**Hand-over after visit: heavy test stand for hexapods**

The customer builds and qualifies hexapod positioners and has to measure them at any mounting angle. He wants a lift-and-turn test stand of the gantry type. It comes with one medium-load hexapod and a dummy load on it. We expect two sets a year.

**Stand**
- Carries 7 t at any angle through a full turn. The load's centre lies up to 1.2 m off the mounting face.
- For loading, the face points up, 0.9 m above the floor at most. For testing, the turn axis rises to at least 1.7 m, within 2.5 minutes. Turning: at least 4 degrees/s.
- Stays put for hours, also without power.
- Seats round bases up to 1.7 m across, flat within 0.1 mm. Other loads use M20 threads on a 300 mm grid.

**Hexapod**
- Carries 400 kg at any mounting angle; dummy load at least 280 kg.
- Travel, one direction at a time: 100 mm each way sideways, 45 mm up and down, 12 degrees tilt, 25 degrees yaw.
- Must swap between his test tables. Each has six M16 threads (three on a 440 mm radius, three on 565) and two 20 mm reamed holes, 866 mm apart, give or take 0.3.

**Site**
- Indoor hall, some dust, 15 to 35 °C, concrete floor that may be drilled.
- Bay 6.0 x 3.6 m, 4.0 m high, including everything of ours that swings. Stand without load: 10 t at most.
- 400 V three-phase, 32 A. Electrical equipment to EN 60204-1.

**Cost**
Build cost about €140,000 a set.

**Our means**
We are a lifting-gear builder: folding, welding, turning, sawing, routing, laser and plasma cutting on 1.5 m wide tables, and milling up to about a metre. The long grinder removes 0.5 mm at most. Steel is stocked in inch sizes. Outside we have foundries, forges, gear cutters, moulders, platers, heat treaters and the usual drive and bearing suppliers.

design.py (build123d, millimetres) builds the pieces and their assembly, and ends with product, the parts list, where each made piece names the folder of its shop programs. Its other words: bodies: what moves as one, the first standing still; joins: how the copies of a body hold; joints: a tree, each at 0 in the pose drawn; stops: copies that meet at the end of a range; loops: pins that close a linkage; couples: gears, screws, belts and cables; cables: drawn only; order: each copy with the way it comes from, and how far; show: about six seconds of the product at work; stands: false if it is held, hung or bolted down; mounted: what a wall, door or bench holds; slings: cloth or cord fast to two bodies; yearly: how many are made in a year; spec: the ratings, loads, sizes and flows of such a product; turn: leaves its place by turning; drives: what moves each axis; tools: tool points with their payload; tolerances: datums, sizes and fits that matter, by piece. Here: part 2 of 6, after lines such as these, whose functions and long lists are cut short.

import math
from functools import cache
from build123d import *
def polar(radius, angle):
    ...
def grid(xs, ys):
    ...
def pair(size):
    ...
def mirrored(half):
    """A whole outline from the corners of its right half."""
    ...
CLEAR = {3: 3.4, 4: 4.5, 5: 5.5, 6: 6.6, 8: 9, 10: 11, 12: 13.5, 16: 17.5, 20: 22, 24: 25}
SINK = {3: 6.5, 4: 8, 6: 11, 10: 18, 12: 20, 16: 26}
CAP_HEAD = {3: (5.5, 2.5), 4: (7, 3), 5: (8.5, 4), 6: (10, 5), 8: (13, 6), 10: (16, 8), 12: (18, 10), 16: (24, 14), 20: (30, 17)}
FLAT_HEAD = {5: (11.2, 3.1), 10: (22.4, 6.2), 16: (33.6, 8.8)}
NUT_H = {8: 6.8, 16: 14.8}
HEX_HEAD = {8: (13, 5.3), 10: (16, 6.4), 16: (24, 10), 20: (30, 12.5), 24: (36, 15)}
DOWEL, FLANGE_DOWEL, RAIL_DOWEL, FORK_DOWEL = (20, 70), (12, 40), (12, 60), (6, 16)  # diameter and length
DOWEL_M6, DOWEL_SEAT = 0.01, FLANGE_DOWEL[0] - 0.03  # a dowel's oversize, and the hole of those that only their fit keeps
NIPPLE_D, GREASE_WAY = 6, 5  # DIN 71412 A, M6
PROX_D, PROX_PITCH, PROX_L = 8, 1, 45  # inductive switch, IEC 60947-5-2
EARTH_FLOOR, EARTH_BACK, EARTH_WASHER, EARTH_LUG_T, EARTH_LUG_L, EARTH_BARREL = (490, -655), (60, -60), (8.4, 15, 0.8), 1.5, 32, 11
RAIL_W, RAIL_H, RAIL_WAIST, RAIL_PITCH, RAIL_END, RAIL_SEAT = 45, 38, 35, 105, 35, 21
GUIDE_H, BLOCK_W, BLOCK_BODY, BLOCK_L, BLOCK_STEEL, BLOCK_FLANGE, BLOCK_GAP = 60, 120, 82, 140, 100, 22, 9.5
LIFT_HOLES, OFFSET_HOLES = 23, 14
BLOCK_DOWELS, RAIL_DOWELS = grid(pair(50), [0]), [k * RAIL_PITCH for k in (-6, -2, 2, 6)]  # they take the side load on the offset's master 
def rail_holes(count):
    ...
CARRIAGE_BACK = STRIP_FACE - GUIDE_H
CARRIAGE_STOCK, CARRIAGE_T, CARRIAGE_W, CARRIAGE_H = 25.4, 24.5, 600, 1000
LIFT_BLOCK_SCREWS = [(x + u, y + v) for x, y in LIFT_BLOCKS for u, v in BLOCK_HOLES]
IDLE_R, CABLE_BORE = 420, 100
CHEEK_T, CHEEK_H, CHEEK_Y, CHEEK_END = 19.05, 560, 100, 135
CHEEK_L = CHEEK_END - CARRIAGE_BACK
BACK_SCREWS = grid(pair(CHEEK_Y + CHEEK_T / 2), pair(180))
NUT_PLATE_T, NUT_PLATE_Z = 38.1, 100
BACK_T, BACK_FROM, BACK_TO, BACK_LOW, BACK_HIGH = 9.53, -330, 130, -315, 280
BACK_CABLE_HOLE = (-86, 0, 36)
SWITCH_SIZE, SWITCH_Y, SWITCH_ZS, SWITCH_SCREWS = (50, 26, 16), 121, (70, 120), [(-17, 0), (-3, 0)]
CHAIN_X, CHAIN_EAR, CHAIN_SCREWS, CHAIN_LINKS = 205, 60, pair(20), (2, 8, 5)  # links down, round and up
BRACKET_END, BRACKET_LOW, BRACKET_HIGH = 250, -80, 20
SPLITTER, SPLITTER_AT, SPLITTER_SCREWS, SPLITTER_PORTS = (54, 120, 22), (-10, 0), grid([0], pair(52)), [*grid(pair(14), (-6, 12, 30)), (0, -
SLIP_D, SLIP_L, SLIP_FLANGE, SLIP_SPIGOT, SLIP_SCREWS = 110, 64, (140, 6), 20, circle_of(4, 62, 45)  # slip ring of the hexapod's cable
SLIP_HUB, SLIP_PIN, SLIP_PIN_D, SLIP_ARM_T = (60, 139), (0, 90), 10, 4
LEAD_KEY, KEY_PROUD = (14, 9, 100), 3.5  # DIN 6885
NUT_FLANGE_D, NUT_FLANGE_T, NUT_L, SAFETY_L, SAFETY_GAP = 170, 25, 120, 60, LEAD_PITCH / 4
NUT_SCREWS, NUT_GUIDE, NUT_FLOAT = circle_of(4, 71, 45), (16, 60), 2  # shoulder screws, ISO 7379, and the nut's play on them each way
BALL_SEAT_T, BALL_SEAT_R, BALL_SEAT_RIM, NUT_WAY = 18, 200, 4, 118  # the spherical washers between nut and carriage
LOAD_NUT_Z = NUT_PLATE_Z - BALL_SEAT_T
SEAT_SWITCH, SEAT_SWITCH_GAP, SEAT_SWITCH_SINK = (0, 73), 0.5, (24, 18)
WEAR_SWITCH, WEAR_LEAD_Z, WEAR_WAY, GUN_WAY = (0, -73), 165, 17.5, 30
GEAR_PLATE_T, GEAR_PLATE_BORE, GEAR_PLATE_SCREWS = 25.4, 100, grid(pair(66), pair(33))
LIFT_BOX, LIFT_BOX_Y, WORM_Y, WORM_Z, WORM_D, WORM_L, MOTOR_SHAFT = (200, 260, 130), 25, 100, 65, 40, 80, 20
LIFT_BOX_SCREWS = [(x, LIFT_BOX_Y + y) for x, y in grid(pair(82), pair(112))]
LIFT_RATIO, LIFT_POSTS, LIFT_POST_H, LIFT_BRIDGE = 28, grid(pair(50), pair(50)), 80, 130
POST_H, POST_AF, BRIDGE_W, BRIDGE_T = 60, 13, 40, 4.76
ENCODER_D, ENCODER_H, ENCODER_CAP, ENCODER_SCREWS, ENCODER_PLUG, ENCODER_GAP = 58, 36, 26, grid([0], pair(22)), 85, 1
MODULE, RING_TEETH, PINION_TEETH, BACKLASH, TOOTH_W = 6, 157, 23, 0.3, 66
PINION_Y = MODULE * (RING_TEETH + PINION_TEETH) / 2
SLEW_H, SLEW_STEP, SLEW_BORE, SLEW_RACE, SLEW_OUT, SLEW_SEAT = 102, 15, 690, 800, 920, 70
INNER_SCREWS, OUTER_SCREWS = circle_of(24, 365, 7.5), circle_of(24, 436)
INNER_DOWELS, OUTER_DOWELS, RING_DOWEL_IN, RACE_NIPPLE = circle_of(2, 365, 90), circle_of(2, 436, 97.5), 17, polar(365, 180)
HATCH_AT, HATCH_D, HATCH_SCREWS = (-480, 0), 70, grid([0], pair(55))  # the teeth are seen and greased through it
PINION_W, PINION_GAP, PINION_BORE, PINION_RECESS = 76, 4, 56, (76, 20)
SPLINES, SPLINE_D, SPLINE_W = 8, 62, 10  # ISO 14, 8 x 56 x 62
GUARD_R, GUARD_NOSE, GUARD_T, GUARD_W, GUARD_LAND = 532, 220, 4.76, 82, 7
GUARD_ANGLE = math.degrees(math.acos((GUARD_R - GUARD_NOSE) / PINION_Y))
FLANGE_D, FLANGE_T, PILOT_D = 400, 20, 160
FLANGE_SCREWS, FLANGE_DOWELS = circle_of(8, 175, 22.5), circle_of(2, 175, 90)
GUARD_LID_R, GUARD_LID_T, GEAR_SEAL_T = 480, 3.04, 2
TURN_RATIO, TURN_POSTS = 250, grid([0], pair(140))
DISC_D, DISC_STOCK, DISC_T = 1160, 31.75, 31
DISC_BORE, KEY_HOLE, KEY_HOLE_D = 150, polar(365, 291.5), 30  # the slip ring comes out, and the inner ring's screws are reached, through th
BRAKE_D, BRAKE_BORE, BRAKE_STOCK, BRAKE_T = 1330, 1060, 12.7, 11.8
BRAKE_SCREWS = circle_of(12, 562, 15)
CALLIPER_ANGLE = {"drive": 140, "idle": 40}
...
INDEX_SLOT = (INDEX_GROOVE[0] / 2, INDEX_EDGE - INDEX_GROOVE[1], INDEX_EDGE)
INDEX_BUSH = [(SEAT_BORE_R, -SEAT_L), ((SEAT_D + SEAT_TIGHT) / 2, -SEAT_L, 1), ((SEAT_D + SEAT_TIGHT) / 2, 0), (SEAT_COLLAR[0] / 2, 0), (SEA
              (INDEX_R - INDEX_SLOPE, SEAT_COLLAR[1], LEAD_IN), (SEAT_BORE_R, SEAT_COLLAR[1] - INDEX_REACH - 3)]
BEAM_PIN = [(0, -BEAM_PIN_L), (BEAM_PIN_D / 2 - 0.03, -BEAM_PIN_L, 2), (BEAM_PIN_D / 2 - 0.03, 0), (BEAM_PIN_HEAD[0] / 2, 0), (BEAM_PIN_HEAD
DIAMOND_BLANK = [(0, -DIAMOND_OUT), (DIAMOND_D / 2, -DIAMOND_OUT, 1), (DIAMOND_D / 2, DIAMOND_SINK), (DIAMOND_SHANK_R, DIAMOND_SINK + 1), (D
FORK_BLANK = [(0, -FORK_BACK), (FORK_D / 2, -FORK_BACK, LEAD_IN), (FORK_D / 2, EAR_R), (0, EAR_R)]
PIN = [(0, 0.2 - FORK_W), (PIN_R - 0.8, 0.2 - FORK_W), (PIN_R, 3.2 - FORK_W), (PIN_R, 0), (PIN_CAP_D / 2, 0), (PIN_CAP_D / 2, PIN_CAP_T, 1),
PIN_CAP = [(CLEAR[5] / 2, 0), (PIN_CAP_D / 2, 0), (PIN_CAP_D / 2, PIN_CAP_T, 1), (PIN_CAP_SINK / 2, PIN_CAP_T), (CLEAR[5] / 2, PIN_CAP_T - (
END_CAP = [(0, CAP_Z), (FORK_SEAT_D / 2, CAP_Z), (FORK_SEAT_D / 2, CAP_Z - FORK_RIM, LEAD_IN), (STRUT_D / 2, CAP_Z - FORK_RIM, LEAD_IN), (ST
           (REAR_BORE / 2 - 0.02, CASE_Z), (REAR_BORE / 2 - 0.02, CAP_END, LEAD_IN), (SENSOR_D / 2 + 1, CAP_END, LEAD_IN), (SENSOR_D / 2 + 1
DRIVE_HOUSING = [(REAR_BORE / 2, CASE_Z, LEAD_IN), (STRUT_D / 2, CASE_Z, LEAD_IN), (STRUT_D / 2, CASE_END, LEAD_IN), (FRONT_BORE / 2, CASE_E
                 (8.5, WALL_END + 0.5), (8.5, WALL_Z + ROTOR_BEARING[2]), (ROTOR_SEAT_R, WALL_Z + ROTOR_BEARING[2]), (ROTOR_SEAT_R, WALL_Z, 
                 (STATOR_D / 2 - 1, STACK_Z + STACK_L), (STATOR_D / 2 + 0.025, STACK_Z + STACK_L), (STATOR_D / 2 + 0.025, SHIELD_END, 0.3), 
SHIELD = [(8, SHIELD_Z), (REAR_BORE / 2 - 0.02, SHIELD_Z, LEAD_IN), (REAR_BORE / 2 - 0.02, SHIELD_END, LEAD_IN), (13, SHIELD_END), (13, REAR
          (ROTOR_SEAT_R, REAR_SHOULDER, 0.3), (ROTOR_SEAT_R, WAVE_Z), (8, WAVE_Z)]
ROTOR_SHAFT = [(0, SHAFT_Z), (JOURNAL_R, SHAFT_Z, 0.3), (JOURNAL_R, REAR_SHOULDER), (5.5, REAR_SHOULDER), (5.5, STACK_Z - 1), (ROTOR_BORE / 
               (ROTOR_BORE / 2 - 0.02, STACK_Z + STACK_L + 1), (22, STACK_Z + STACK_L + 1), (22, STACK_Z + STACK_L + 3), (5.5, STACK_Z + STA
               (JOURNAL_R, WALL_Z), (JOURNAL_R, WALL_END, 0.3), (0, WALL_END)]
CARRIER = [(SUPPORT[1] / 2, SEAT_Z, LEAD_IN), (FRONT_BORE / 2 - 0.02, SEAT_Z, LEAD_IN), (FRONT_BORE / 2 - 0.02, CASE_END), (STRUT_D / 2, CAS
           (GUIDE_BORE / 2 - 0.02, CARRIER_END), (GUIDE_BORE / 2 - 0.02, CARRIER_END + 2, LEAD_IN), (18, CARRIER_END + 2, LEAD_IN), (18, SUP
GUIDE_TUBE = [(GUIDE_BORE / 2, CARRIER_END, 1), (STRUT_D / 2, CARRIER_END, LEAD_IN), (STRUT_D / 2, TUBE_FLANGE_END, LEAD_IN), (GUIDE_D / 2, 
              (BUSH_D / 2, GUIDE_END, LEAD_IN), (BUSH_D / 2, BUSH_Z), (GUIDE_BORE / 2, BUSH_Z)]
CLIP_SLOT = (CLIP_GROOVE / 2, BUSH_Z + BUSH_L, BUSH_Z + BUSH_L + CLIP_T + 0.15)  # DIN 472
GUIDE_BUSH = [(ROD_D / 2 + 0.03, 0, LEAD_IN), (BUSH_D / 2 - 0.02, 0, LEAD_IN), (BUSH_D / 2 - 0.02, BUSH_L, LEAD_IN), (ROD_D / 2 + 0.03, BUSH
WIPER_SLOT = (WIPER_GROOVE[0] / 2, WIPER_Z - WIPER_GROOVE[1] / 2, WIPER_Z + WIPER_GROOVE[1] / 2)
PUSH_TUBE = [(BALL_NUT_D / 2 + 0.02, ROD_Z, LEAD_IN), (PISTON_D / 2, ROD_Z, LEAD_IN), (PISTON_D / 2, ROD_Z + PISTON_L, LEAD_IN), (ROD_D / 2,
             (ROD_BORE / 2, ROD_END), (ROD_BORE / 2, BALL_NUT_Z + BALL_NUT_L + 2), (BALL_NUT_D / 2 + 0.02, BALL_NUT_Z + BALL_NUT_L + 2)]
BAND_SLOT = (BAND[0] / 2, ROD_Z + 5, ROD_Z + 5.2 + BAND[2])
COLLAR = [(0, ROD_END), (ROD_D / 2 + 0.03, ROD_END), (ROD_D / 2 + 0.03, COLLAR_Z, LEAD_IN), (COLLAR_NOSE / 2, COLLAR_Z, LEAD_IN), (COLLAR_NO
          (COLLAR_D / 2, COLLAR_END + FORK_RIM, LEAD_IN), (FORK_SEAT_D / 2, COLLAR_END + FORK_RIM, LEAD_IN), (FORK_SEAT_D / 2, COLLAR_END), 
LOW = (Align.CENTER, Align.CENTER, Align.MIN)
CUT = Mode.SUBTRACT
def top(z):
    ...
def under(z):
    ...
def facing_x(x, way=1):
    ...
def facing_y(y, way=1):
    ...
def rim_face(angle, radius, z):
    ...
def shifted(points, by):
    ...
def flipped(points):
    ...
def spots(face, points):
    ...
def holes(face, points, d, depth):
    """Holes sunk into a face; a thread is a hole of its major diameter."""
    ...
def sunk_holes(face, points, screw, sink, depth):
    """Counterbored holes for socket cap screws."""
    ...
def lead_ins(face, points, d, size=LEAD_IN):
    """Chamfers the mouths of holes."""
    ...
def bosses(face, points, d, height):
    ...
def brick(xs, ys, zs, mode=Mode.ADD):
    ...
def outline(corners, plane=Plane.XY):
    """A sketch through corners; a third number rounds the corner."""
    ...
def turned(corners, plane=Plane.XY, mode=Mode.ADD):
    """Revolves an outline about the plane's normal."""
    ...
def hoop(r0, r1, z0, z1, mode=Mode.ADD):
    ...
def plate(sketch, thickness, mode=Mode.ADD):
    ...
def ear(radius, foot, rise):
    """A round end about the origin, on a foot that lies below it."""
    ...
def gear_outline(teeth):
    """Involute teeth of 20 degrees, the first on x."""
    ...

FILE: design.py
@cache
def make_gear_plate():
    """It goes round the head nut once that is set and locked, and carries the gearbox."""
    with BuildPart() as part:
        with BuildSketch(), Locations((0, LIFT_BOX_Y)):
            RectangleRounded(*LIFT_BOX[:2], 6)
        extrude(amount=GEAR_PLATE_T)
        holes(top(GEAR_PLATE_T), [(0, 0)], GEAR_PLATE_BORE, GEAR_PLATE_T)
        sunk_holes(top(GEAR_PLATE_T), GEAR_PLATE_SCREWS, 10, 11, GEAR_PLATE_T)
        holes(top(GEAR_PLATE_T), LIFT_BOX_SCREWS, 10, GEAR_PLATE_T)
    return part.part


@cache
def make_lift_bridge():
    with BuildPart() as part:
        with BuildSketch():
            RectangleRounded(LIFT_BRIDGE, LIFT_BRIDGE, 5)
        extrude(amount=BRIDGE_T)
        holes(top(BRIDGE_T), LIFT_POSTS, CLEAR[8], BRIDGE_T)
        holes(top(BRIDGE_T), [(0, 0)], ENCODER_CAP + 0.4, BRIDGE_T)
        holes(top(BRIDGE_T), ENCODER_SCREWS, CLEAR[4], BRIDGE_T)
    return part.part


@cache
def make_turn_bridge():
    span = math.dist(*TURN_POSTS)
    with BuildPart() as part:
        with BuildSketch():
            SlotCenterToCenter(span, BRIDGE_W * 0.6)
            RectangleRounded(span * 0.5, BRIDGE_W + 20, 20)
        extrude(amount=BRIDGE_T)
        holes(top(BRIDGE_T), grid(pair(span / 2), [0]), CLEAR[8], BRIDGE_T)
        holes(top(BRIDGE_T), [(0, 0)], ENCODER_CAP + 2, BRIDGE_T)
        holes(top(BRIDGE_T), ENCODER_SCREWS, CLEAR[4], BRIDGE_T)
    return part.part


# ================================================================ carriages
def guard_outline(grow):
    """The line round ring and pinion, grown outward from the guard's inside."""
    ring, nose = GUARD_R + grow, GUARD_NOSE + grow
    big, small = polar(ring, GUARD_ANGLE), Vector(polar(nose, GUARD_ANGLE)) + (PINION_Y, 0)
    with BuildSketch() as sketch:
        with BuildLine():
            ThreePointArc(big, (-ring, 0), (big[0], -big[1]))
            Line((big[0], -big[1]), (small.X, -small.Y))
            ThreePointArc((small.X, -small.Y), (PINION_Y + nose, 0), small)
            Line(small, big)
        make_face()
    return sketch.sketch


def calliper_screws(side):
    return [tuple(Vector(p).rotate(Axis.Z, CALLIPER_ANGLE[side]))[:2] for p in CALLIPER_SCREWS]


def carriage_plate(side):
    """Its z runs from the slewing ring to the runner blocks."""
    rim = guard_outline(GUARD_T + GUARD_LAND)
    with BuildPart() as part:
        with BuildSketch():
            RectangleRounded(CARRIAGE_W, CARRIAGE_H, 10)
            add(rim) if side == "drive" else Circle(IDLE_R)
            with Locations(Rot(0, 0, CALLIPER_ANGLE[side]) * Pos(CALLIPER_OUT / 2, 0)):
                RectangleRounded(CALLIPER_OUT, CALLIPER_W, 10)
        extrude(amount=CARRIAGE_T)
        face = top(CARRIAGE_T)
        holes(face, [(0, 0)], CABLE_BORE, CARRIAGE_T)
        holes(face, LIFT_BLOCK_SCREWS, CLEAR[12], CARRIAGE_T)
        holes(face, INNER_SCREWS, 16, CARRIAGE_T)
        holes(face, INNER_DOWELS, FLANGE_DOWEL[0], CARRIAGE_T)
        holes(face, [RACE_NIPPLE], NIPPLE_D, CARRIAGE_T)
        holes(face, calliper_screws(side), CLEAR[16], CARRIAGE_T)
        if side == "drive":
            holes(face, [(PINION_Y, 0)], PILOT_D + 3, CARRIAGE_T)  # dowels reamed in one jig place gearbox and ring within 0.1, which keeps the backlash at 0.3 to 0.9
            holes(face, [(PINION_Y + x, y) for x, y in FLANGE_DOWELS], FLANGE_DOWEL[0], CARRIAGE_T)
            holes(face, [(PINION_Y + x, y) for x, y in FLANGE_SCREWS], 16, CARRIAGE_T)
            holes(face, [HATCH_AT], HATCH_D, CARRIAGE_T)
            holes(face, shifted(HATCH_SCREWS, HATCH_AT), 8, CARRIAGE_T)
        else:
            holes(face, SLIP_SCREWS, 6, CARRIAGE_T)
    return part.part


@cache
def make_drive_plate():
    return carriage_plate("drive")


@cache
def make_idle_plate():
    return carriage_plate("idle")


@cache
def make_hatch_cover():
    with BuildPart() as part:
        with BuildSketch():
            RectangleRounded(HATCH_D + 20, HATCH_D + 70, 30)
        extrude(amount=GUARD_T)
        holes(top(GUARD_T), HATCH_SCREWS, CLEAR[8], GUARD_T)
    return part.part


@cache
def make_cheek():
    with BuildPart() as part:
        Box(CHEEK_L, CHEEK_H, CHEEK_T, align=LOW)
        holes(facing_x(CHEEK_L / 2), grid(pair(BACK_SCREWS[-1][1]), [CHEEK_T / 2]), 10, 20)
    return part.part


@cache
def make_nut_plate():
    with BuildPart() as part:
        brick((CARRIAGE_BACK, CHEEK_END - 15), pair(CHEEK_Y), (0, NUT_PLATE_T))
        holes(top(NUT_PLATE_T), [(0, 0)], NUT_WAY, NUT_PLATE_T)
        holes(top(NUT_PLATE_T), NUT_SCREWS, 12, NUT_PLATE_T)
        holes(top(NUT_PLATE_T), [WEAR_SWITCH], WEAR_WAY, NUT_PLATE_T)
        holes(top(NUT_PLATE_T), [SEAT_SWITCH], *SEAT_SWITCH_SINK)
        holes(top(NUT_PLATE_T), [SEAT_SWITCH], PROX_D, NUT_PLATE_T)
    return part.part


@cache
def make_back_plate():
    with BuildPart() as part:
        plate(outline([(BACK_FROM, BACK_LOW, 10), (BACK_TO, BACK_LOW, 10), (BACK_TO, BACK_HIGH, 10), (BACK_FROM, BACK_HIGH, 10)]), BACK_T)
        face = top(BACK_T)
        holes(face, [BACK_CABLE_HOLE[:2]], BACK_CABLE_HOLE[2], BACK_T)
        holes(face, grid((WEAR_SWITCH[1], SEAT_SWITCH[1]), [WEAR_LEAD_Z]), WEAR_WAY, BACK_T)
        holes(face, [(0, LOAD_NUT_Z - NUT_FLANGE_T / 2)], GUN_WAY, BACK_T)  # a grease gun reaches the load nut
        holes(face, BACK_SCREWS, CLEAR[10], BACK_T)
        holes(face, [EARTH_BACK], 8, BACK_T)
        holes(face, [(SWITCH_Y + x, z) for z in SWITCH_ZS for x, _ in SWITCH_SCREWS], 4, BACK_T)
        holes(face, [(SPLITTER_AT[0] + x, SPLITTER_AT[1] + y) for x, y in SPLITTER_SCREWS], 4, BACK_T)
    return part.part


@cache
def make_chain_bracket():
    with BuildPart() as part:
        plate(outline([(CHEEK_END, BRACKET_LOW), (BRACKET_END, BRACKET_LOW, 10), (BRACKET_END, BRACKET_HIGH, 10), (CHEEK_END, BRACKET_HIGH)]), BACK_T)
        holes(top(BACK_T), [(CHAIN_X + step, 0) for step in CHAIN_SCREWS], 6, BACK_T)
    return part.part


def guard(keep):
    """The band round the gears, parted where its straights meet the large arc."""
    parting = [(0, 0), polar(2 * GUARD_R, -GUARD_ANGLE), (4 * GUARD_R, 0), polar(2 * GUARD_R, GUARD_ANGLE)]
    with BuildPart() as part:
        plate(guard_outline(GUARD_T), GUARD_W)
        plate(guard_outline(0), GUARD_W, CUT)
        plate(outline(parting), GUARD_W, keep)
    return part.part


@cache
def make_pinion_guard():
    return guard(Mode.INTERSECT)


@cache
def make_ring_guard():
    return guard(CUT)


@cache
def make_guard_lid():
    """It walls the greased teeth off from the brake ring. The ring's teeth pass its bore, and the runner blocks' screws its holes."""
    with BuildPart() as part:
        plate(guard_outline(GUARD_T), GUARD_LID_T)
        holes(top(GUARD_LID_T), [(0, 0)], 2 * GUARD_LID_R, GUARD_LID_T)
        holes(top(GUARD_LID_T), [at for at in LIFT_BLOCK_SCREWS if math.hypot(*at) > GUARD_LID_R], SINK[12], GUARD_LID_T)
    return part.part


@cache
def make_gear_seal():
    """It covers the lid's holes, and wipes the smooth rim of the slewing ring."""
    with BuildPart() as part:
        hoop(SLEW_OUT / 2, GUARD_R + GUARD_T, 0, GEAR_SEAL_T)
    return part.part


@cache
def make_pinion():
    with BuildPart() as part:
        turned(PINION_BLANK)
        plate(gear_outline(PINION_TEETH), PINION_W, Mode.INTERSECT)
        with PolarLocations(SPLINE_D / 4, SPLINES):
            Box(SPLINE_D / 2, SPLINE_W, PINION_W, align=LOW, mode=CUT)
    return part.part


@cache
def make_end_washer():
    with BuildPart() as part:
        turned(WASHER)
    return part.part


# ================================================================ discs and side plates
# One guide on each side is the master: it is lined up and screwed down, and then drilled, reamed H7 and pinned in place; the pins are set with retaining compound.
# The other floats on its screws, 0.75 each way on the rail and 0.5 on the blocks, and is tightened as the blocks are run along it.
FLOATING_BLOCKS, MASTER_BLOCKS = OFFSET_BLOCKS[:2], OFFSET_BLOCKS[2:]
OFFSET_BLOCK_DOWELS = [at for block in MASTER_BLOCKS for at in shifted(BLOCK_DOWELS, block)]
OFFSET_RAIL_DOWELS = shifted(grid([OFFSET_Y], RAIL_DOWELS), (0, OFFSET_RAIL_Z))

@cache
def make_turning_disc():
    """Its z runs from the side plate to the slewing ring."""
    with BuildPart() as part:
        Cylinder(DISC_D / 2, DISC_T, align=LOW)
        face = top(DISC_T)
        holes(face, [(0, 0)], DISC_BORE, DISC_T)
        holes(face, [KEY_HOLE], KEY_HOLE_D, DISC_T)
        with BuildSketch(), Locations(DISC_SLOT_AT):
            SlotOverall(*DISC_SLOT)
        extrude(amount=DISC_T, mode=CUT)
        holes(face, [SLIP_PIN], SLIP_PIN_D + 1, DISC_T)
        holes(under(0), flipped(SLIDE_ENDS[0] + shifted(SADDLE_SCREWS, SADDLE_AT)), 6, 14)
        holes(face, OUTER_DOWELS, DOWEL_SEAT, DISC_T)
        holes(face, OFFSET_BLOCK_DOWELS, FLANGE_DOWEL[0], DISC_T)
        holes(face, OUTER_SCREWS, CLEAR[16], DISC_T)
        holes(face, BRAKE_SCREWS, CLEAR[10], DISC_T)
        holes(face, OFFSET_BLOCK_SCREWS, 10, DISC_T)
        holes(face, [(x, STOP_BLOCK_Z + y) for x, y in STOP_BLOCK_SCREWS], 20, DISC_T)
        holes(face, grid(pair(CLAMP_Y), [CLAMP_Z]), 24, DISC_T)
        holes(face, INDEX_SEATS, SEAT_D, DISC_T)
    return part.part


@cache
def make_brake_ring():
    with BuildPart() as part:
        hoop(BRAKE_BORE / 2, BRAKE_D / 2, 0, BRAKE_T)
        holes(top(BRAKE_T), BRAKE_SCREWS, 10, BRAKE_T)
    return part.part


@cache
def make_stop_block():
    with BuildPart() as part:
        with BuildSketch():
            RectangleRounded(*STOP_BLOCK[:2], 15)
        extrude(amount=STOP_BLOCK[2])
        holes(top(STOP_BLOCK[2]), STOP_BLOCK_SCREWS, CLEAR[20], STOP_BLOCK[2])
    return part.part


LOCK_PORTS = [Plane((way * STOP_BAR[0] / 2, 0, LOCK_Z), x_dir=(0, way, 0), z_dir=(way, 0, 0)) for way in pair(1)]
LATCH_PORTS = [Plane((x, STOP_BAR[1] / 2, COLLAR_IN + INDEX_GROOVE[1] / 2), x_dir=(1, 0, 0), z_dir=(0, 1, 0)) for x in pair(INDEX_X)]


@cache
def make_stop_bar():
    """It guides the index bolts to within 2 of their bushes, and hands their load to the side plate by two dowels.
    It is clamped on its plate, with its guides gauged from the master rail, and both dowel holes are reamed H7 through the bar and into the plate; the two are marked as a pair."""
    thick = STOP_BAR[2]
    with BuildPart() as part:
        Box(*STOP_BAR, align=LOW)
        holes(top(thick), [(0, 0)], 16, thick)
        holes(top(thick), INDEX_BOLTS, INDEX_D, thick)
        holes(under(0), INDEX_BOLTS, INDEX_COLLAR, COLLAR_BORE_L)
        lead_ins(under(0), INDEX_BOLTS, INDEX_COLLAR, 1)
        holes(top(thick), STOP_BAR_DOWELS, DOWEL[0], thick)
        with Locations(*spots(top(thick), STOP_BAR_SCREWS)):
            CounterSinkHole(CLEAR[16] / 2, LOAD_SINK / 2, counter_sink_angle=90)
        for port in LOCK_PORTS:
            holes(port, [(0, 0)], PROX_D, LOCK_THREAD_L + 2)
            holes(port, [(0, 0)], PROX_D - PROX_PITCH, LOCK_L + 2)
        for port in LATCH_PORTS:
            holes(port, [(0, 0)], LATCH_THREAD[0], LATCH_THREAD[1] + 2)
            holes(port, [(0, 0)], LATCH_PIN + 0.2, STOP_BAR[1] / 2)
    return part.part


@cache
def make_keeper_plate():
    """The index bolts are screwed through it from behind, and can't come out."""
    thick = KEEPER[2]
    with BuildPart() as part:
        with BuildSketch():
            RectangleRounded(*KEEPER[:2], 5)
        extrude(amount=thick)
        with BuildSketch(top(thick)), Locations(*KEEPER_SLOTS):
            SlotOverall(*KEEPER_SLOT[:2], rotation=90)
        extrude(amount=-KEEPER_SLOT[2], mode=CUT)
        holes(top(thick), KEEPER_SCREWS, CLEAR[10], thick)
        holes(top(thick), [(0, 0)], CLEAR[16], thick)
        holes(top(thick), INDEX_BOLTS, INDEX_THREAD, thick)
    return part.part


@cache
def make_index_bolt():
    """At 60 N m its taper seats in a bush without play; only then does its collar lie 1 under the lock switch, and its groove under the latch.
    From 7 out the switch has no metal within 5. With 7 t on the beam it takes 27 kN: 109 MPa in the groove, or 217 if one bolt of a pair alone bears twice the load, a quarter of what breaks it."""
    with BuildPart() as part:
        turned(INDEX_BOLT)
        for radius, *ends in (INDEX_RELIEF, INDEX_SLOT):
            hoop(radius, INDEX_D, *ends, CUT)
        with BuildSketch(top(INDEX_NECK)):
            Circle(INDEX_AF)
            RegularPolygon(INDEX_AF / 2, 6, major_radius=False, mode=CUT)
        extrude(amount=INDEX_HEAD, mode=CUT)
    return part.part


@cache
def make_index_bush():
    with BuildPart() as part:
        turned(INDEX_BUSH)
    return part.part


@cache
def make_clamp_block():
    """With its jaw it makes a gib, in which the side plate runs free and which holds the plate if a guide fails. The jaw lies flat on it, and the bolt is never slackened.
    Keyed between two pads, it also stops the side plate's ear at the end of the offset."""
    with BuildPart() as part:
        brick((CLAMP_TOE, CLAMP_HEEL), pair(CLAMP_W / 2), (0, CLAMP_H))
        brick((CLAMP_TOE, CLAMP_WALL), pair(CLAMP_W / 2), (GUIDE_H - CLAMP_PLAY, CLAMP_H), CUT)
        holes(top(CLAMP_H), [(0, 0)], CLEAR[24], CLAMP_H)
    return part.part


@cache
def make_clamp_pad():
    """Its notches clear the screws of the slewing ring."""
    with BuildPart() as part:
        plate(outline(CLAMP_PAD), PAD_T)
    return part.part


@cache
def make_clamp_jaw():
    with BuildPart() as part:
        plate(outline([(CLAMP_TOE - 6, -CLAMP_W / 2, 22), (CLAMP_HEEL, -CLAMP_W / 2, 12), (CLAMP_HEEL, CLAMP_W / 2, 12), (CLAMP_TOE - 6, CLAMP_W / 2, 22)]), JAW_T)
        holes(top(JAW_T), [(0, 0)], CLEAR[24], JAW_T)
    return part.part


@cache
def make_side_plate():
    """Its z runs from the beam to the rails."""
    with BuildPart() as part:
        plate(outline(mirrored(SIDE_LEG + SIDE_HEAD)), SIDE_T)
        face = top(SIDE_T)
        holes(face, [AXIS_PORT, *BEAM_PORTS, LEG_PORT], PORT_D, SIDE_T)
        with BuildSketch(), Locations((0, WINDOW_TOP - WINDOW_H / 2)):
            RectangleRounded(WINDOW_W, WINDOW_H, 15)
        extrude(amount=SIDE_T, mode=CUT)
        holes(face, EYE_HOLES, EYE_D, SIDE_T)
        for *at, d in (SIGHT_HOLE, SIDE_CABLE_HOLE):
            holes(face, [at], d, SIDE_T)
        holes(face, BEAM_SCREWS, 20, SIDE_T)
        holes(face, BEAM_DOWELS, BEAM_PIN_D, SIDE_T)
        holes(face, shifted(BEAM_DOWELS, (0, FLAG_SPAN)), 10, 20)
        holes(face, SLIDE_ENDS[1], 6, 14)
        holes(face, [(0, STOP_BAR_Z)], CLEAR[16], SIDE_T)
        holes(face, shifted(INDEX_BOLTS, (0, STOP_BAR_Z)), INDEX_WAY, SIDE_T)
        holes(face, shifted(STOP_BAR_DOWELS, (0, STOP_BAR_Z)), DOWEL[0], 38)
        holes(under(0), flipped(shifted(KEEPER_SCREWS, (0, STOP_BAR_Z))), 10, 18)
        holes(face, OFFSET_RAIL_DOWELS, RAIL_DOWEL[0], 28)
        holes(face, [(x, STOP_BAR_Z + y) for x, y in STOP_BAR_SCREWS], 16, 28)
        holes(face, grid(pair(OFFSET_Y), [OFFSET_RAIL_Z + y for y in rail_holes(OFFSET_HOLES)]), 12, 26)
    return part.part


@cache
def make_beam_pin():
    with BuildPart() as part:
        turned(BEAM_PIN)
        holes(under(BEAM_PIN[0][1]), [(0, 0)], 10, 20)
    return part.part


@cache
def make_pin_flag():
    with BuildPart() as part:
        with BuildSketch(), Locations((0, FLAG_SPAN / 2)):
            SlotCenterToCenter(FLAG_SPAN, FLAG_W, rotation=90)
        extrude(amount=FLAG_T)
        holes(top(FLAG_T), [(0, FLAG_SPAN)], CLEAR[10] + 0.5, FLAG_T)
        with Locations((0, 0, FLAG_T)):
            CounterSinkHole(CLEAR[10] / 2, FLAT_HEAD[10][0] / 2, counter_sink_angle=90)
    return part.part


# ================================================================ beam
def facing_screws(points, thickness, layer):
    if layer == "deck":
        holes(under(0), flipped(points), 10, 17)
    elif layer == "bed":
        holes(top(thickness), points, CLEAR[10], thickness)
    else:
        with Locations(*spots(under(0), flipped(points))):
            CounterSinkHole(CLEAR[10] / 2, FACING_CONE / 2, counter_sink_angle=90)


def beam_face(inset, thickness, layer):
    with BuildPart() as part:
        Box(BEAM_L - 2 * inset, 2 * (BEAM_Y - inset), thickness, align=LOW)
        face = top(thickness).shift_origin((HEXAPOD_X, 0, thickness))
        holes(face, [(0, 0)], WELL_D, thickness)
        for points, d in ((BASE_SCREWS, 16), (FIXINGS, 20)):
            holes(face, points, d if layer == "deck" else CLEAR[d], thickness)
        holes(face, BASE_DOWELS, DOWEL[0], thickness)
        facing_screws(FACING_SCREWS, thickness, layer)
    return part.part


def bulge(inset, thickness, layer):
    """The round swelling is a plate of its own, as the cutting table is too narrow for the whole face"""
    with BuildPart() as part:
        Cylinder(BULGE_R - inset, thickness, align=LOW)
        brick(pair(BULGE_R), (BEAM_Y - inset, BULGE_Y - inset), (0, thickness), Mode.INTERSECT)
        facing_screws(WING_SCREWS, thickness, layer)
    return part.part


@cache
def make_deck():
    return beam_face(0, DECK_T, "deck")


@cache
def make_deck_wing():
    return bulge(0, DECK_T, "deck")


@cache
def make_mounting_face():
    return beam_face(WEB_LAND, FACING_T, "facing")


@cache
def make_face_wing():
    return bulge(WEB_LAND, FACING_T, "facing")


@cache
def make_face_bed():
    """The facing is never welded: it is held flat on the surface table, and the finished box is lowered onto it into resin, which fills the deck's waviness over the whole face."""
    middle, wing = beam_face(WEB_LAND, BED_T, "bed"), bulge(WEB_LAND, BED_T, "bed")
    with BuildPart() as part:
        add(middle)
        with Locations((HEXAPOD_X, 0)), PolarLocations(0, 2):
            add(wing)
    return part.part


@cache
def make_box_tray():
    """The floor of the junction box's well; its legs stand on the back of the deck."""
    half, high = TRAY[0] / 2, TRAY[2] + TRAY_T
    section = outline(mirrored([(half - TRAY_T, TRAY_T, TRAY_R), (half - TRAY_T, high), (half, high), (half, 0, TRAY_R + TRAY_T)]), Plane.XZ)
    with BuildPart() as part:
        extrude(section, amount=TRAY[1] / 2, both=True)
        holes(top(TRAY_T), [(0, 0)], TRAY_HOLE, TRAY_T)
        holes(top(TRAY_T), JUNCTION_SCREWS, 6, TRAY_T)
    return part.part


@cache
def make_beam_web():
    with BuildPart() as part:
        Box(BEAM_L, WEB_H, WEB_T, align=LOW)
    return part.part


@cache
def make_beam_back():
    with BuildPart() as part:
        Box(BEAM_L, 2 * BEAM_Y, WEB_T, align=LOW)
        holes(top(WEB_T), LANDING_SWITCHES, LANDING_THREAD[0], WEB_T)
    return part.part


@cache
def make_beam_rib():
    wide, high = WEB_Y - WEB_T, DECK_TOP + WEB_H
    with BuildPart() as part:
        plate(outline(mirrored([(wide - RIB_CORNER, DECK_TOP), (wide, DECK_TOP + RIB_CORNER), (wide, high - RIB_CORNER), (wide - RIB_CORNER, high)])), WEB_T)
        holes(top(WEB_T), BEAM_PORTS, PORT_D, WEB_T)
        holes(top(WEB_T), [END_CABLE_HOLE[:2]], END_CABLE_HOLE[2], WEB_T)
        holes(top(WEB_T), [(0, DECK_TOP + WEB_H * 0.6)], WEB_H * 0.6, WEB_T)
    return part.part


@cache
def make_beam_end():
    with BuildPart() as part:
        plate(outline(mirrored(SIDE_HEAD)), END_T)
        holes(top(END_T), BEAM_PORTS, PORT_D - 40, END_T)
        holes(top(END_T), [END_CABLE_HOLE[:2]], END_CABLE_HOLE[2], END_T)
        holes(top(END_T), BEAM_SCREWS, CLEAR[20], END_T)
        holes(top(END_T), BEAM_DOWELS, BEAM_PIN_D, END_T)
        holes(top(END_T), [SIDE_CABLE_HOLE[:2]], SIDE_CABLE_HOLE[2], END_T)
    return part.part


@cache
def make_end_shim():
    """The beam's end bears only along its two rows of bolts, so its bow between them doesn't count; each shim's gauge is chosen to fill its gap"""
    inner = SIDE_Y - END_SHIM_W
    with BuildPart() as part:
        plate(outline([(inner, FACE_Z), *SIDE_HEAD, (inner, SIDE_TOP)]), END_SHIM_T)
        holes(top(END_SHIM_T), [at for at in BEAM_SCREWS if at[0] > 0], CLEAR[20], END_SHIM_T)
        holes(top(END_SHIM_T), BEAM_DOWELS[1:], BEAM_PIN_D + 1, END_SHIM_T)
    return part.part


@cache
def make_beam_foot():
    with BuildPart() as part:
        Cylinder(BEAM_FOOT[0] / 2, BEAM_FOOT[1], align=LOW)
    return part.part


def facet_corners(x, y):
    """Crest, foot and toe of one corner of the bulge, in the cradle."""
    return (Vector(HEXAPOD_X + x * FACET_X, y * WEB_Y, DECK_TOP + FACET_H), Vector(HEXAPOD_X + x * FACET_X, y * FACET_Y, DECK_TOP),
            Vector(HEXAPOD_X + x * FACET_TOE, y * WEB_Y, DECK_TOP))


@cache
def make_facet():
    crest, foot, _ = facet_corners(1, 1)
    with BuildPart() as part:
        brick(pair(FACET_X), (0, (crest - foot).length), (0, WEB_T))
    return part.part


@cache
def make_gusset():
    crest, foot, toe = facet_corners(1, 1)
    with BuildPart() as part:
        plate(outline([(0, 0), ((toe - foot).length, 0), polar((crest - foot).length, (toe - foot).get_angle(crest - foot))]), WEB_T)
    return part.part


# ================================================================ hexapod plates
STRUTS = [(turn, side) for turn in (0, 120, 240) for side in pair(1)]


def round_the_hexapod(points):
    """Points given beside the first strut, for all six."""
    return [tuple(Vector(x, side * y).rotate(Axis.Z, turn))[:2] for turn, side in STRUTS for x, y in points]


def fork_screws(joint_y):
    return round_the_hexapod([(JOINT_X + x, joint_y + y) for x, y in FORK_SCREWS])


def lobes(radius, half, start):
    return [(*polar(radius, start + turn + side * half), 12) for turn, side in STRUTS]


def fork_dowels(joint_y):
    return round_the_hexapod([(JOINT_X + FORK_DOWEL_X, joint_y)])


@cache
def make_base_plate():
    seat = BASE_PIN_Z - FORK_BACK
    with BuildPart() as part:
        plate(outline(lobes(BASE_R, BASE_LOBE, 60)), BASE_T)
        holes(top(BASE_T), [(0, 0)], BASE_BORE, BASE_T)
        holes(top(BASE_T), round_the_hexapod([(JOINT_X, BASE_JOINT_Y)]), FORK_SEAT_D, BASE_T - seat)
        holes(top(seat), fork_screws(BASE_JOINT_Y), 10, 20)
        sunk_holes(top(BASE_T), BASE_SCREWS, 16, 17.5, BASE_T)
        lead_ins(top(BASE_T), round_the_hexapod([(JOINT_X, BASE_JOINT_Y)]), FORK_SEAT_D, 1)
        holes(top(seat), fork_dowels(BASE_JOINT_Y), FORK_DOWEL[0], FORK_DOWEL_DEPTH)
        holes(top(BASE_T), BASE_DOWELS, DOWEL[0], BASE_T)
    return part.part


def diamond():
    """Four flanks, which leave a land on the pin at each end of x."""
    slope = math.tan(math.radians(DIAMOND_FLANK))
    tip = (math.sqrt(DIAMOND_D**2 - DIAMOND_LAND**2) + DIAMOND_LAND / slope) / 2
    return outline([(tip, 0), (0, tip * slope), (-tip, 0), (0, -tip * slope)])


@cache
def make_diamond_pin():
    """The round dowel places the hexapod, and this pin only clocks it, so that any base fits the face. It is pressed in with its lands square to the line between the two."""
    flanks = diamond()
    with BuildPart() as part:
        turned(DIAMOND_BLANK)
        with BuildSketch(top(-DIAMOND_OUT)):
            Circle(DOWEL[0])
            add(flanks, mode=CUT)
        extrude(amount=DIAMOND_OUT + DIAMOND_SINK, mode=CUT)
    return part.part


@cache
def make_platform():
    """Its joints sit in the face z = 0."""
    seat = FORK_BACK - PIN_RISE
    with BuildPart() as part:
        plate(outline(lobes(PLATFORM_R, PLATFORM_LOBE, 0)), PLATFORM_T)
        holes(under(0), [(0, 0)], PLATFORM_BORE, PLATFORM_T)
        holes(under(0), round_the_hexapod([(JOINT_X, TOP_JOINT_Y)]), FORK_SEAT_D, seat)
        holes(under(seat), fork_screws(TOP_JOINT_Y), 10, 20)
        holes(top(PLATFORM_T), ADAPTER_SCREWS, 16, 36)
        lead_ins(under(0), round_the_hexapod([(JOINT_X, TOP_JOINT_Y)]), FORK_SEAT_D, 1)
        holes(under(seat), fork_dowels(TOP_JOINT_Y), FORK_DOWEL[0], FORK_DOWEL_DEPTH)
        holes(top(PLATFORM_T), PLATFORM_SCREWS, CLEAR[16], PLATFORM_T)
        holes(top(PLATFORM_T), ADAPTER_DOWELS, FLANGE_DOWEL[0], ADAPTER_DOWEL_IN + 5)
    return part.part


@cache
def make_spacer():
    with BuildPart() as part:
        hoop(PLATFORM_BORE / 2, SPACER_D / 2, 0, SPACER_T)
        holes(top(SPACER_T), ADAPTER_SCREWS + PLATFORM_SCREWS, CLEAR[16], SPACER_T)
        holes(top(SPACER_T), ADAPTER_DOWELS, CLEAR[12], SPACER_T)
    return part.part


@cache
def make_adapter():
    """Four flats on its rim are tapped for measuring gear."""
    with BuildPart() as part:
        with BuildSketch():
            Circle(ADAPTER_D / 2)
            Rectangle(ADAPTER_AF, ADAPTER_AF, mode=Mode.INTERSECT)
        extrude(amount=ADAPTER_T)
        holes(top(ADAPTER_T), [(0, 0)], PLATFORM_BORE, ADAPTER_T)
        sunk_holes(top(ADAPTER_T), ADAPTER_SCREWS, 16, 17, ADAPTER_T)
        holes(top(ADAPTER_T), LOAD_SCREWS, 16, 36)
        holes(under(0), flipped(PLATFORM_SCREWS), 16, 28)
        holes(under(0), flipped(ADAPTER_DOWELS), FLANGE_DOWEL[0], ADAPTER_DOWEL_IN + 5)
        for angle in SLING_ANGLES:
            holes(rim_face(angle, ADAPTER_D / 2, ADAPTER_T / 2), [(0, 0)], 16, 30)
            holes(rim_face(angle - 45, ADAPTER_AF / 2, ADAPTER_T / 2), MIRROR_HOLES, 6, 12)
    return part.part


@cache
def make_load_disc():
    with BuildPart() as part:
        hoop(LOAD_BORE / 2, LOAD_D / 2, 0, LOAD_T)
        with Locations(*spots(top(LOAD_T), LOAD_SCREWS)):
            CounterSinkHole(CLEAR[16] / 2, LOAD_SINK / 2, counter_sink_angle=90)
        for angle in SLING_ANGLES:
            holes(rim_face(angle, LOAD_D / 2, LOAD_T / 2), [(0, 0)], 16, 30)
    return part.part


# ================================================================ universal joint
@cache
def make_fork():
    """Its pin lies along x through the origin."""
    with BuildPart() as part:
        turned(FORK_BLANK)
        brick(pair(FORK_W / 2), pair(FORK_D), pair(FORK_BACK), Mode.INTERSECT)
        with BuildSketch(Plane.YZ):
            with Locations((0, -FORK_FLOOR)):
                Rectangle(2 * FORK_D, FORK_D, align=(Align.CENTER, Align.MIN))
            add(ear(EAR_R, 2 * EAR_FOOT, FORK_FLOOR), mode=CUT)
        extrude(amount=FORK_W, both=True, mode=CUT)
        brick(pair(FORK_GAP / 2), pair(FORK_D), (-FORK_FLOOR, FORK_D), CUT)
        holes(facing_x(FORK_W / 2), [(0, 0)], PIN_D, FORK_W)
        for way in pair(1):
            lead_ins(facing_x(way * FORK_W / 2, way), [(0, 0)], PIN_D)
        extrude(outline(mirrored([(FORK_GAP / 2, EAR_R - FORK_BEVEL), (FORK_GAP / 2 + 2 * FORK_BEVEL, EAR_R + FORK_BEVEL)]), Plane.XZ), amount=FORK_D, both=True, mode=CUT)
        holes(under(-FORK_BACK), [(FORK_DOWEL_X, 0)], FORK_DOWEL[0], FORK_DOWEL_DEPTH)
        sunk_holes(top(-FORK_FLOOR), FORK_SCREWS, 10, FORK_SINK, FORK_BACK - FORK_FLOOR)
    return part.part


@cache
def make_centre_block():
    """One pin lies along x through the origin, the other along y above it."""
    with BuildPart() as part:
        brick(pair(CENTRE_W / 2), pair(CENTRE_W / 2), (0, PIN_OFFSET))
        for face, z in ((facing_x(CENTRE_W / 2), 0), (facing_y(CENTRE_W / 2), PIN_OFFSET)):
            bosses(face.offset(-CENTRE_W), [(0, z)], CENTRE_W, CENTRE_W)
        for face, z in ((facing_x(CENTRE_W / 2), 0), (facing_y(CENTRE_W / 2), PIN_OFFSET)):
            holes(face, [(0, z)], NEEDLE_SEAT, CENTRE_W)
        for way in pair(1):
            lead_ins(facing_x(way * CENTRE_W / 2, way), [(0, 0)], NEEDLE_SEAT, 1)
            lead_ins(facing_y(way * CENTRE_W / 2, way), [(0, PIN_OFFSET)], NEEDLE_SEAT, 1)
    return part.part


@cache
def make_joint_pin():
    """Ground oversize: it is pressed through both ears, and preloads the needles between them."""
    with BuildPart() as part:
        turned(PIN)
        holes(under(PIN[0][1]), [(0, 0)], 5, 12)
        holes(top(PIN_CAP_T), [(0, 0)], 5, 10)  # for the puller
    return part.part


@cache
def make_pin_cap():
    with BuildPart() as part:
        turned(PIN_CAP)
    return part.part


# ================================================================ strut
STRUT_FORK_SCREWS = [(y, x) for x, y in FORK_SCREWS]
STRUT_FORK_DOWELS = [(0, -FORK_DOWEL_X)]


@cache
def make_end_cap():
    with BuildPart() as part:
        turned(END_CAP)
        holes(top(CASE_Z), STRUT_SCREWS, CLEAR[4], CASE_Z - CAP_Z + FORK_RIM)
        holes(top(CAP_END), STRUT_FORK_SCREWS, 10, CAP_END - CAP_Z)
        holes(under(CAP_Z), flipped(STRUT_FORK_DOWELS), FORK_DOWEL[0], FORK_DOWEL_DEPTH)
        holes(top(SENSOR_Z), SENSOR_SCREWS, 3, SENSOR_Z - CAP_Z)
    return part.part


@cache
def make_drive_housing():
    flat = facing_y(STRUT_FLAT)
    with BuildPart() as part:
        turned(DRIVE_HOUSING)
        brick(pair(STRUT_D), (STRUT_FLAT, STRUT_D), (CASE_Z, CASE_END), CUT)
        holes(under(CASE_Z), STRUT_SCREWS, 4, 10)
        holes(top(CASE_END), STRUT_SCREWS, 4, 10)
        holes(under(SHIELD_END), [(x, -y) for x, y in SHIELD_SCREWS], 3, 7)
        holes(flat, [(x, BOX_Z + y) for x, y in BOX_SCREWS], 3, 10)
        holes(flat, [(0, LEAD_WINDOW[1])], LEAD_WINDOW[0], 10)
        holes(flat, [(0, LIMIT_WAY_Z)], LIMIT_D + 1, 10)
        holes(top(CASE_END), [(0, FRONT_BORE / 2)], LIMIT_GROOVE, CASE_END - LIMIT_WAY_Z)  # the reference switch's wires lie in this groove as the ram goes in
    return part.part

@cache
def make_bearing_shield():
    """The holding brake rubs on its back."""
    with BuildPart() as part:
        turned(SHIELD)
        holes(top(SHIELD_END), SHIELD_SCREWS, CLEAR[3], SHIELD_END - SHIELD_Z)
        holes(top(SHIELD_END), HOLD_SCREWS, 3, SHIELD_END - SHIELD_Z)
        holes(top(SHIELD_END), [SHIELD_WAY[:2]], SHIELD_WAY[2], SHIELD_END - SHIELD_Z)
    return part.part


@cache
def make_rotor_shaft():
    with BuildPart() as part:
        turned(ROTOR_SHAFT)
        brick(pair(ROTOR_BEARING[0]), (SHAFT_FLAT, ROTOR_BEARING[0]), (SHAFT_Z, SHAFT_FLAT_END), CUT)  # drives the brake's hub
        holes(top(WALL_END), [(0, 0)], *SUN_SEAT)  # H7; the sun pinion is pressed in
        holes(top(WALL_END), [(0, 0)], *SUN_RELIEF)  # keeps the press fit out of the bearing's journal
    return part.part


@cache
def make_bearing_carrier():
    with BuildPart() as part:
        turned(CARRIER)
        holes(top(CARRIER_END), STRUT_SCREWS, CLEAR[4], CARRIER_END - CASE_END)
        holes(under(SEAT_Z), REDUCER_SCREWS, 4, 11)
        holes(top(CARRIER_END + 2), [(0, LIMIT_Y)], LIMIT_D + 0.1, CARRIER_END + 2 - SEAT_Z)
        holes(facing_y(FRONT_BORE / 2), [(0, LIMIT_WAY_Z)], LIMIT_D - 1, FRONT_BORE / 2 - LIMIT_Y)
    return part.part


@cache
def make_guide_tube():
    with BuildPart() as part:
        turned(GUIDE_TUBE)
        hoop(GUIDE_BORE / 2, *CLIP_SLOT, CUT)
        holes(top(TUBE_FLANGE_END), STRUT_SCREWS, CLEAR[4], TUBE_FLANGE_END - CARRIER_END)
        holes(facing_y(GUIDE_D / 2), [(0, BREATHER_Z)], BREATHER_D, (GUIDE_D - GUIDE_BORE) / 2 + 1)
    return part.part


@cache
def make_guide_bush():
    with BuildPart() as part:
        turned(GUIDE_BUSH)
        hoop(ROD_D / 2, *WIPER_SLOT, CUT)
    return part.part


@cache
def make_push_tube():
    with BuildPart() as part:
        turned(PUSH_TUBE)
        hoop(BAND_SLOT[0], PISTON_D, *BAND_SLOT[1:], CUT)
        holes(under(ROD_Z), BALL_NUT_SCREWS, 6, 12)
        holes(top(ROD_END), COLLAR_SCREWS, 6, 14)
    return part.part


@cache
def make_collar():
    with BuildPart() as part:
        turned(COLLAR)
        sunk_holes(top(COLLAR_END), COLLAR_SCREWS, 6, COLLAR_END - ROD_END - COLLAR_GRIP, COLLAR_END - ROD_END)
        holes(top(COLLAR_END), STRUT_FORK_SCREWS, 10, 19)
        holes(top(COLLAR_END), STRUT_FORK_DOWELS, FORK_DOWEL[0], FORK_DOWEL_DEPTH)
    return part.part


def box_ledges():
    return [(x, BOARD_Y + y) for x, y in BOARD_SCREWS]


def box_floor():
    """The deep part of the driver box, which leaves a ledge under each of the board's screws."""
    x, y = BOX_ROOM[0] / 2, BOX_ROOM[1] / 2
    (left, low), (right, high) = box_ledges()
    return outline([(left + 4.5, -y, 4), (x, -y, 4), (x, high - 4.5, 4), (right - 4.5, high - 4.5, 4), (right - 4.5, y, 4), (-x, y, 4), (-x, low + 4.5, 4), (left + 4.5, low + 4.5, 4)])


@cache
def make_driver_box():
    """Open at z = 0, where it lies on the drive housing."""
    with BuildPart() as part:
        Box(BOX_W, BOX_L, BOX_H, align=LOW)
        chamfer(part.edges().filter_by(Axis.Y).group_by(Axis.Z)[-1], BOX_BEVEL)
        with BuildSketch():
            RectangleRounded(*BOX_ROOM, 4)
        extrude(amount=BOX_LEDGE, mode=CUT)
        plate(box_floor(), BOX_H - BOX_FLOOR, CUT)
        sunk_holes(top(BOX_H), BOX_SCREWS, 3, 5, BOX_H)
        holes(top(BOX_H), [(0, SOCKET_Y)], SOCKET_D, BOX_FLOOR)
        holes(under(BOX_LEDGE), [(x, -y) for x, y in box_ledges()], 3, 5.5)
    return part.part


@cache
def make_driver_board():
    with BuildPart() as part:
        with BuildSketch():
            RectangleRounded(BOARD_W, BOARD_L, 3)
        extrude(amount=BOARD_T)
        holes(top(BOARD_T), [(-x, y) for x, y in BOARD_SCREWS], 3.2, BOARD_T)
        holes(top(BOARD_T), shifted([BOARD_PLUGS["supply"], BOARD_PLUGS["motor"]], (0, PLUG_PEG[0])), PLUG_PEG[1], BOARD_T)
    return part.part


# ================================================================ cabinets
def bent(centre):
    """The section of a sheet with square bends, from the corners of its outside and inside."""
    return outline([(x, y, *([SHEET_R + SHEET_T] if kind == "out" else [SHEET_R] if kind == "in" else [])) for x, y, kind in centre], Plane.XZ)


def hinge_screws(z):
    return [(y, z) for y in HINGE_YS]


@cache
def make_cabinet_shell():
    x, lip, t = CABINET / 2, CABINET / 2 - SHELL_LIP, SHEET_T
    half = [(x, 0, "out"), (x, CABINET_D, "out"), (lip, CABINET_D, "end"), (lip, CABINET_D - t, "end"), (x - t, CABINET_D - t, "in"), (x - t, t, "in")]
    with BuildPart() as part:
        extrude(bent(mirrored(half)), amount=SHELL_H / 2, both=True)
        holes(top(t), CABINET_SCREWS, CLEAR[8], t)
        holes(top(CABINET_D), LOCKS, CLINCH_HOLE, t)
        holes(facing_x(x), hinge_screws(CABINET_D - HINGE_SPAN + HINGE_IN), TAPPING_HOLE, t)
    return part.part


def vent_slots(places):
    with BuildSketch() as sketch, Locations(*places), GridLocations(SLOT_PITCH, 0, 6, 1):
        SlotOverall(FAN - 8, SLOT_W, rotation=90)
    return sketch.sketch


def cabinet_lid(openings, vents=()):
    with BuildPart() as part:
        plate(outline(mirrored([(CABINET / 2, 0, SHEET_R + SHEET_T), (CABINET / 2, CABINET_D, SHEET_R + SHEET_T)])), SHEET_T)
        for points, d in openings:
            holes(top(SHEET_T), points, d, SHEET_T)
        if vents:
            plate(vent_slots(vents), SHEET_T, CUT)
    return part.part


@cache
def make_seal_strip():
    """It closes the shell's lips to a frame, which carries the seal's rim."""
    with BuildPart() as part:
        Box(CABINET - 2 * SHELL_LIP, SEAL_LAND, SHEET_T, align=LOW)
    return part.part


@cache
def make_gland_plate():
    return cabinet_lid([(GLANDS, GLAND_D + 0.5), ([BUS_SOCKET], SOCKET_D + 0.3), *[(shifted(FAN_SCREWS, at), CLEAR[4]) for at in FANS]], FANS)


@cache
def make_plain_roof():
    return cabinet_lid([])


@cache
def make_lamp_roof():
    return cabinet_lid([([LAMP_AT], BUTTON_HOLE), (HANDLE_SCREWS, CLEAR[6])])


@cache
def make_seal_rim():
    """Four stand on edge round the cabinet's mouth, each butting on the next."""
    with BuildPart() as part:
        Box(SEAL, SEAL_RIM_H, SHEET_T, align=LOW)
    return part.part


def door(controls):
    """A tray whose rim stands on z = 0."""
    x, t = CABINET / 2, SHEET_T
    section = bent(mirrored([(x - t, DOOR_D - t, "in"), (x - t, 0, "end"), (x, 0, "end"), (x, DOOR_D, "out")]))
    with BuildPart() as part:
        for turn in (0, 90):
            extrude(Rot(0, 0, turn) * section, amount=x - SHEET_R - t, both=True)
        holes(top(DOOR_D), LOCKS, LOCK_SLEEVE + 0.5, t)
        holes(facing_x(x), hinge_screws(HINGE_IN), TAPPING_HOLE, t)
        if controls:
            holes(top(DOOR_D), [*BUTTONS, *SELECTORS, STOP_AT, ISOLATOR_AT], BUTTON_HOLE, t)
            holes(top(DOOR_D).shift_origin((*DISPLAY_AT, DOOR_D)), DISPLAY_SCREWS, CLEAR[3], t)
            with BuildSketch(), Locations(DISPLAY_AT):
                RectangleRounded(*DISPLAY_CUT, 1)
            extrude(amount=DOOR_D, mode=CUT)
    return part.part


@cache
def make_control_door():
    return door(True)


@cache
def make_plain_door():
    return door(False)


def panel(side):
    with BuildPart() as part:
        with BuildSketch():
            RectangleRounded(PANEL_W, PANEL_H, 5)
        extrude(amount=PANEL_T)
        holes(top(PANEL_T), PANEL_STUDS, CLEAR[8], PANEL_T)
        holes(top(PANEL_T), [(x + u, y + v) for name, x, y in PANEL_GEAR[side] for u, v in gear_screws(name)], 4, PANEL_T)
    return part.part


@cache
def make_inverter_panel():
    return panel("drive")


@cache
def make_control_panel():
    return panel("idle")


# ================================================================ bought: fasteners
def hexagon(across, z0, z1, mode=Mode.ADD):
    with BuildSketch(top(z0)) as sketch:
        RegularPolygon(across / 2, 6, major_radius=False)
    extrude(sketch.sketch, amount=z1 - z0, mode=mode)


@cache
def make_cap_screw(d, length):
    head, key = CAP_HEAD[d]
    with BuildPart() as part:
        turned([(0, -length), (d / 2, -length), (d / 2, 0), (head / 2, 0), (head / 2, d), (0, d)])
        hexagon(key, d * 0.45, d, CUT)
    return part.part


@cache
def make_hex_bolt(d, length):
    across, high = HEX_HEAD[d]
    with BuildPart() as part:
        turned([(0, -length), (d / 2, -length), (d / 2, 0), (0, 0)])
        hexagon(across, 0, high)
    return part.part


@cache
def make_countersunk_screw(d, length):
    head, high = FLAT_HEAD[d]
    with BuildPart() as part:
        turned([(0, -length), (d / 2, -length), (d / 2, -high), (head / 2, 0), (0, 0)])
        hexagon(0.6 * d, -0.4 * d, 0, CUT)
    return part.part


@cache
def make_set_screw(d, length):
    with BuildPart() as part:
        turned([(0, -length), (d / 2, -length, 0.45), (d / 2, 0), (0, 0)])
        hexagon(d / 2, -d / 2, 0, CUT)
    return part.part


@cache
def make_shoulder_screw():
    """Its shoulder bears on z = 0."""
    r, long = NUT_GUIDE[0] / 2, NUT_GUIDE[1]
    with BuildPart() as part:
        turned([(0, -18), (6, -18), (6, 0), (r, 0), (r, long), (12, long), (12, long + 10, 1), (0, long + 10)])
        hexagon(8, long + 4, long + 10, CUT)
    return part.part


@cache
def make_wave_washer():
    """It is 3 high when free, and presses with 50 N."""
    bore, outside, thick = WAVE_WASHER
    trough, rise = (bore + outside) / 4, WAVE_H + WAVE_PRESS - thick
    wave = [(trough * k / 4, rise * (1 + math.cos(math.pi * k / 4)) / 2) for k in range(-6, 7)]
    with BuildPart() as part:
        with BuildSketch(Plane.XZ):
            with BuildLine():
                low, high = Spline(*wave), Spline(*shifted(wave, (0, thick)))
                for end in (0, 1):
                    Line(low @ end, high @ end)
            make_face()
        extrude(amount=outside, both=True)
        hoop(bore / 2, outside / 2, -1, 2 * WAVE_H, Mode.INTERSECT)
    return part.part


@cache
def make_tapping_screw():
    with BuildPart() as part:
        turned([(0, -9.5), (TAPPING_D / 2, -9.5, 1), (TAPPING_D / 2, 0), (4, 0), (4, 3.1, 1), (0, 3.1)])
    return part.part


@cache
def make_nut(d):
    with BuildPart() as part:
        hexagon(HEX_HEAD[d][0], 0, NUT_H[d])
        hoop(0, d / 2, 0, NUT_H[d], CUT)
    return part.part


@cache
def make_ring(bore, outside, width):
    """Washers, bushes, pins, magnets and the rings of bearings, on z = 0."""
    with BuildPart() as part:
        hoop(bore / 2, outside / 2, 0, width)
    return part.part


@cache
def make_dowel(d, length, over=0):
    r = (d + over) / 2
    with BuildPart() as part:
        turned([(0, 0), (r, 0, d / 20), (r, length, d / 20), (0, length)])
    return part.part


@cache
def make_grease_nipple():
    with BuildPart() as part:
        turned([(0, -5.5), (NIPPLE_D / 2, -5.5), (NIPPLE_D / 2, 3), (2.2, 4), (2.2, 6), (3.25, 7), (3.25, 10.5, 1.5), (0, 10.5)])
        hexagon(7, 0, 3)
    return part.part


@cache
def make_clinch_nut():
    with BuildPart() as part:
        turned([(3, -0.9), (CLINCH_HOLE / 2, -0.9), (CLINCH_HOLE / 2, 0), (5.5, 0), (5.5, 4), (3, 4)])
    return part.part


@cache
def make_key(width, height, length):
    with BuildPart() as part:
        with BuildSketch(Plane.YZ):
            SlotOverall(length, width, rotation=90)
        extrude(amount=height)
    return part.part


def keyway(d, key, z, mode=CUT):
    """A key's seat in a shaft, on its +x side."""
    with BuildSketch(Plane.YZ.offset(d / 2 + KEY_PROUD - key[1])) as sketch, Locations((0, z)):
        SlotOverall(key[2], key[0], rotation=90)
    extrude(sketch.sketch, amount=key[1], mode=mode)


@cache
def make_lock_nut(bore, outside, width):
    with BuildPart() as part:
        hoop(bore / 2, outside / 2, 0, width)
        with PolarLocations(outside / 2, 4):
            Box(outside / 8, outside / 8, width, align=LOW, mode=CUT)
    return part.part


@cache
def make_standoff(high):
    with BuildPart() as part:
        hexagon(POST_AF, 0, high)
        hoop(0, 4, -12, 0)
        holes(top(high), [(0, 0)], 8, 16)
    return part.part


@cache
def make_circlip():
    with BuildPart() as part:
        hoop(GUIDE_BORE / 2 - 3.5, CLIP_GROOVE / 2, 0, CLIP_T)
        brick((0, CLIP_GROOVE), pair(5), (0, CLIP_T), CUT)
    return part.part


@cache
def make_guide_band():
    with BuildPart() as part:
        hoop(BAND[0] / 2, BAND[1] / 2, 0, BAND[2])
        brick((0, BAND[1]), pair(1), (0, BAND[2]), CUT)
    return part.part


@cache
def make_wiper():
    """An O-ring, squeezed by 13 per cent; its section has eight sides"""
    with BuildPart() as part:
        turned([(r, z, 0.8) for r, z in ((ROD_D / 2, -1.6), (WIPER_GROOVE[0] / 2, -1.6), (WIPER_GROOVE[0] / 2, 1.6), (ROD_D / 2, 1.6))])
    return part.part


# ================================================================ bought: guides, screws, rings
def rail_section(play):
    x, waist = RAIL_W / 2 + play, RAIL_WAIST / 2 + play
    return outline(mirrored([(x, 0), (x, 11), (waist, 16), (waist, 24), (x, 29), (x, RAIL_H - 2 + play), (x - 2, RAIL_H + play)]), Plane.XZ)
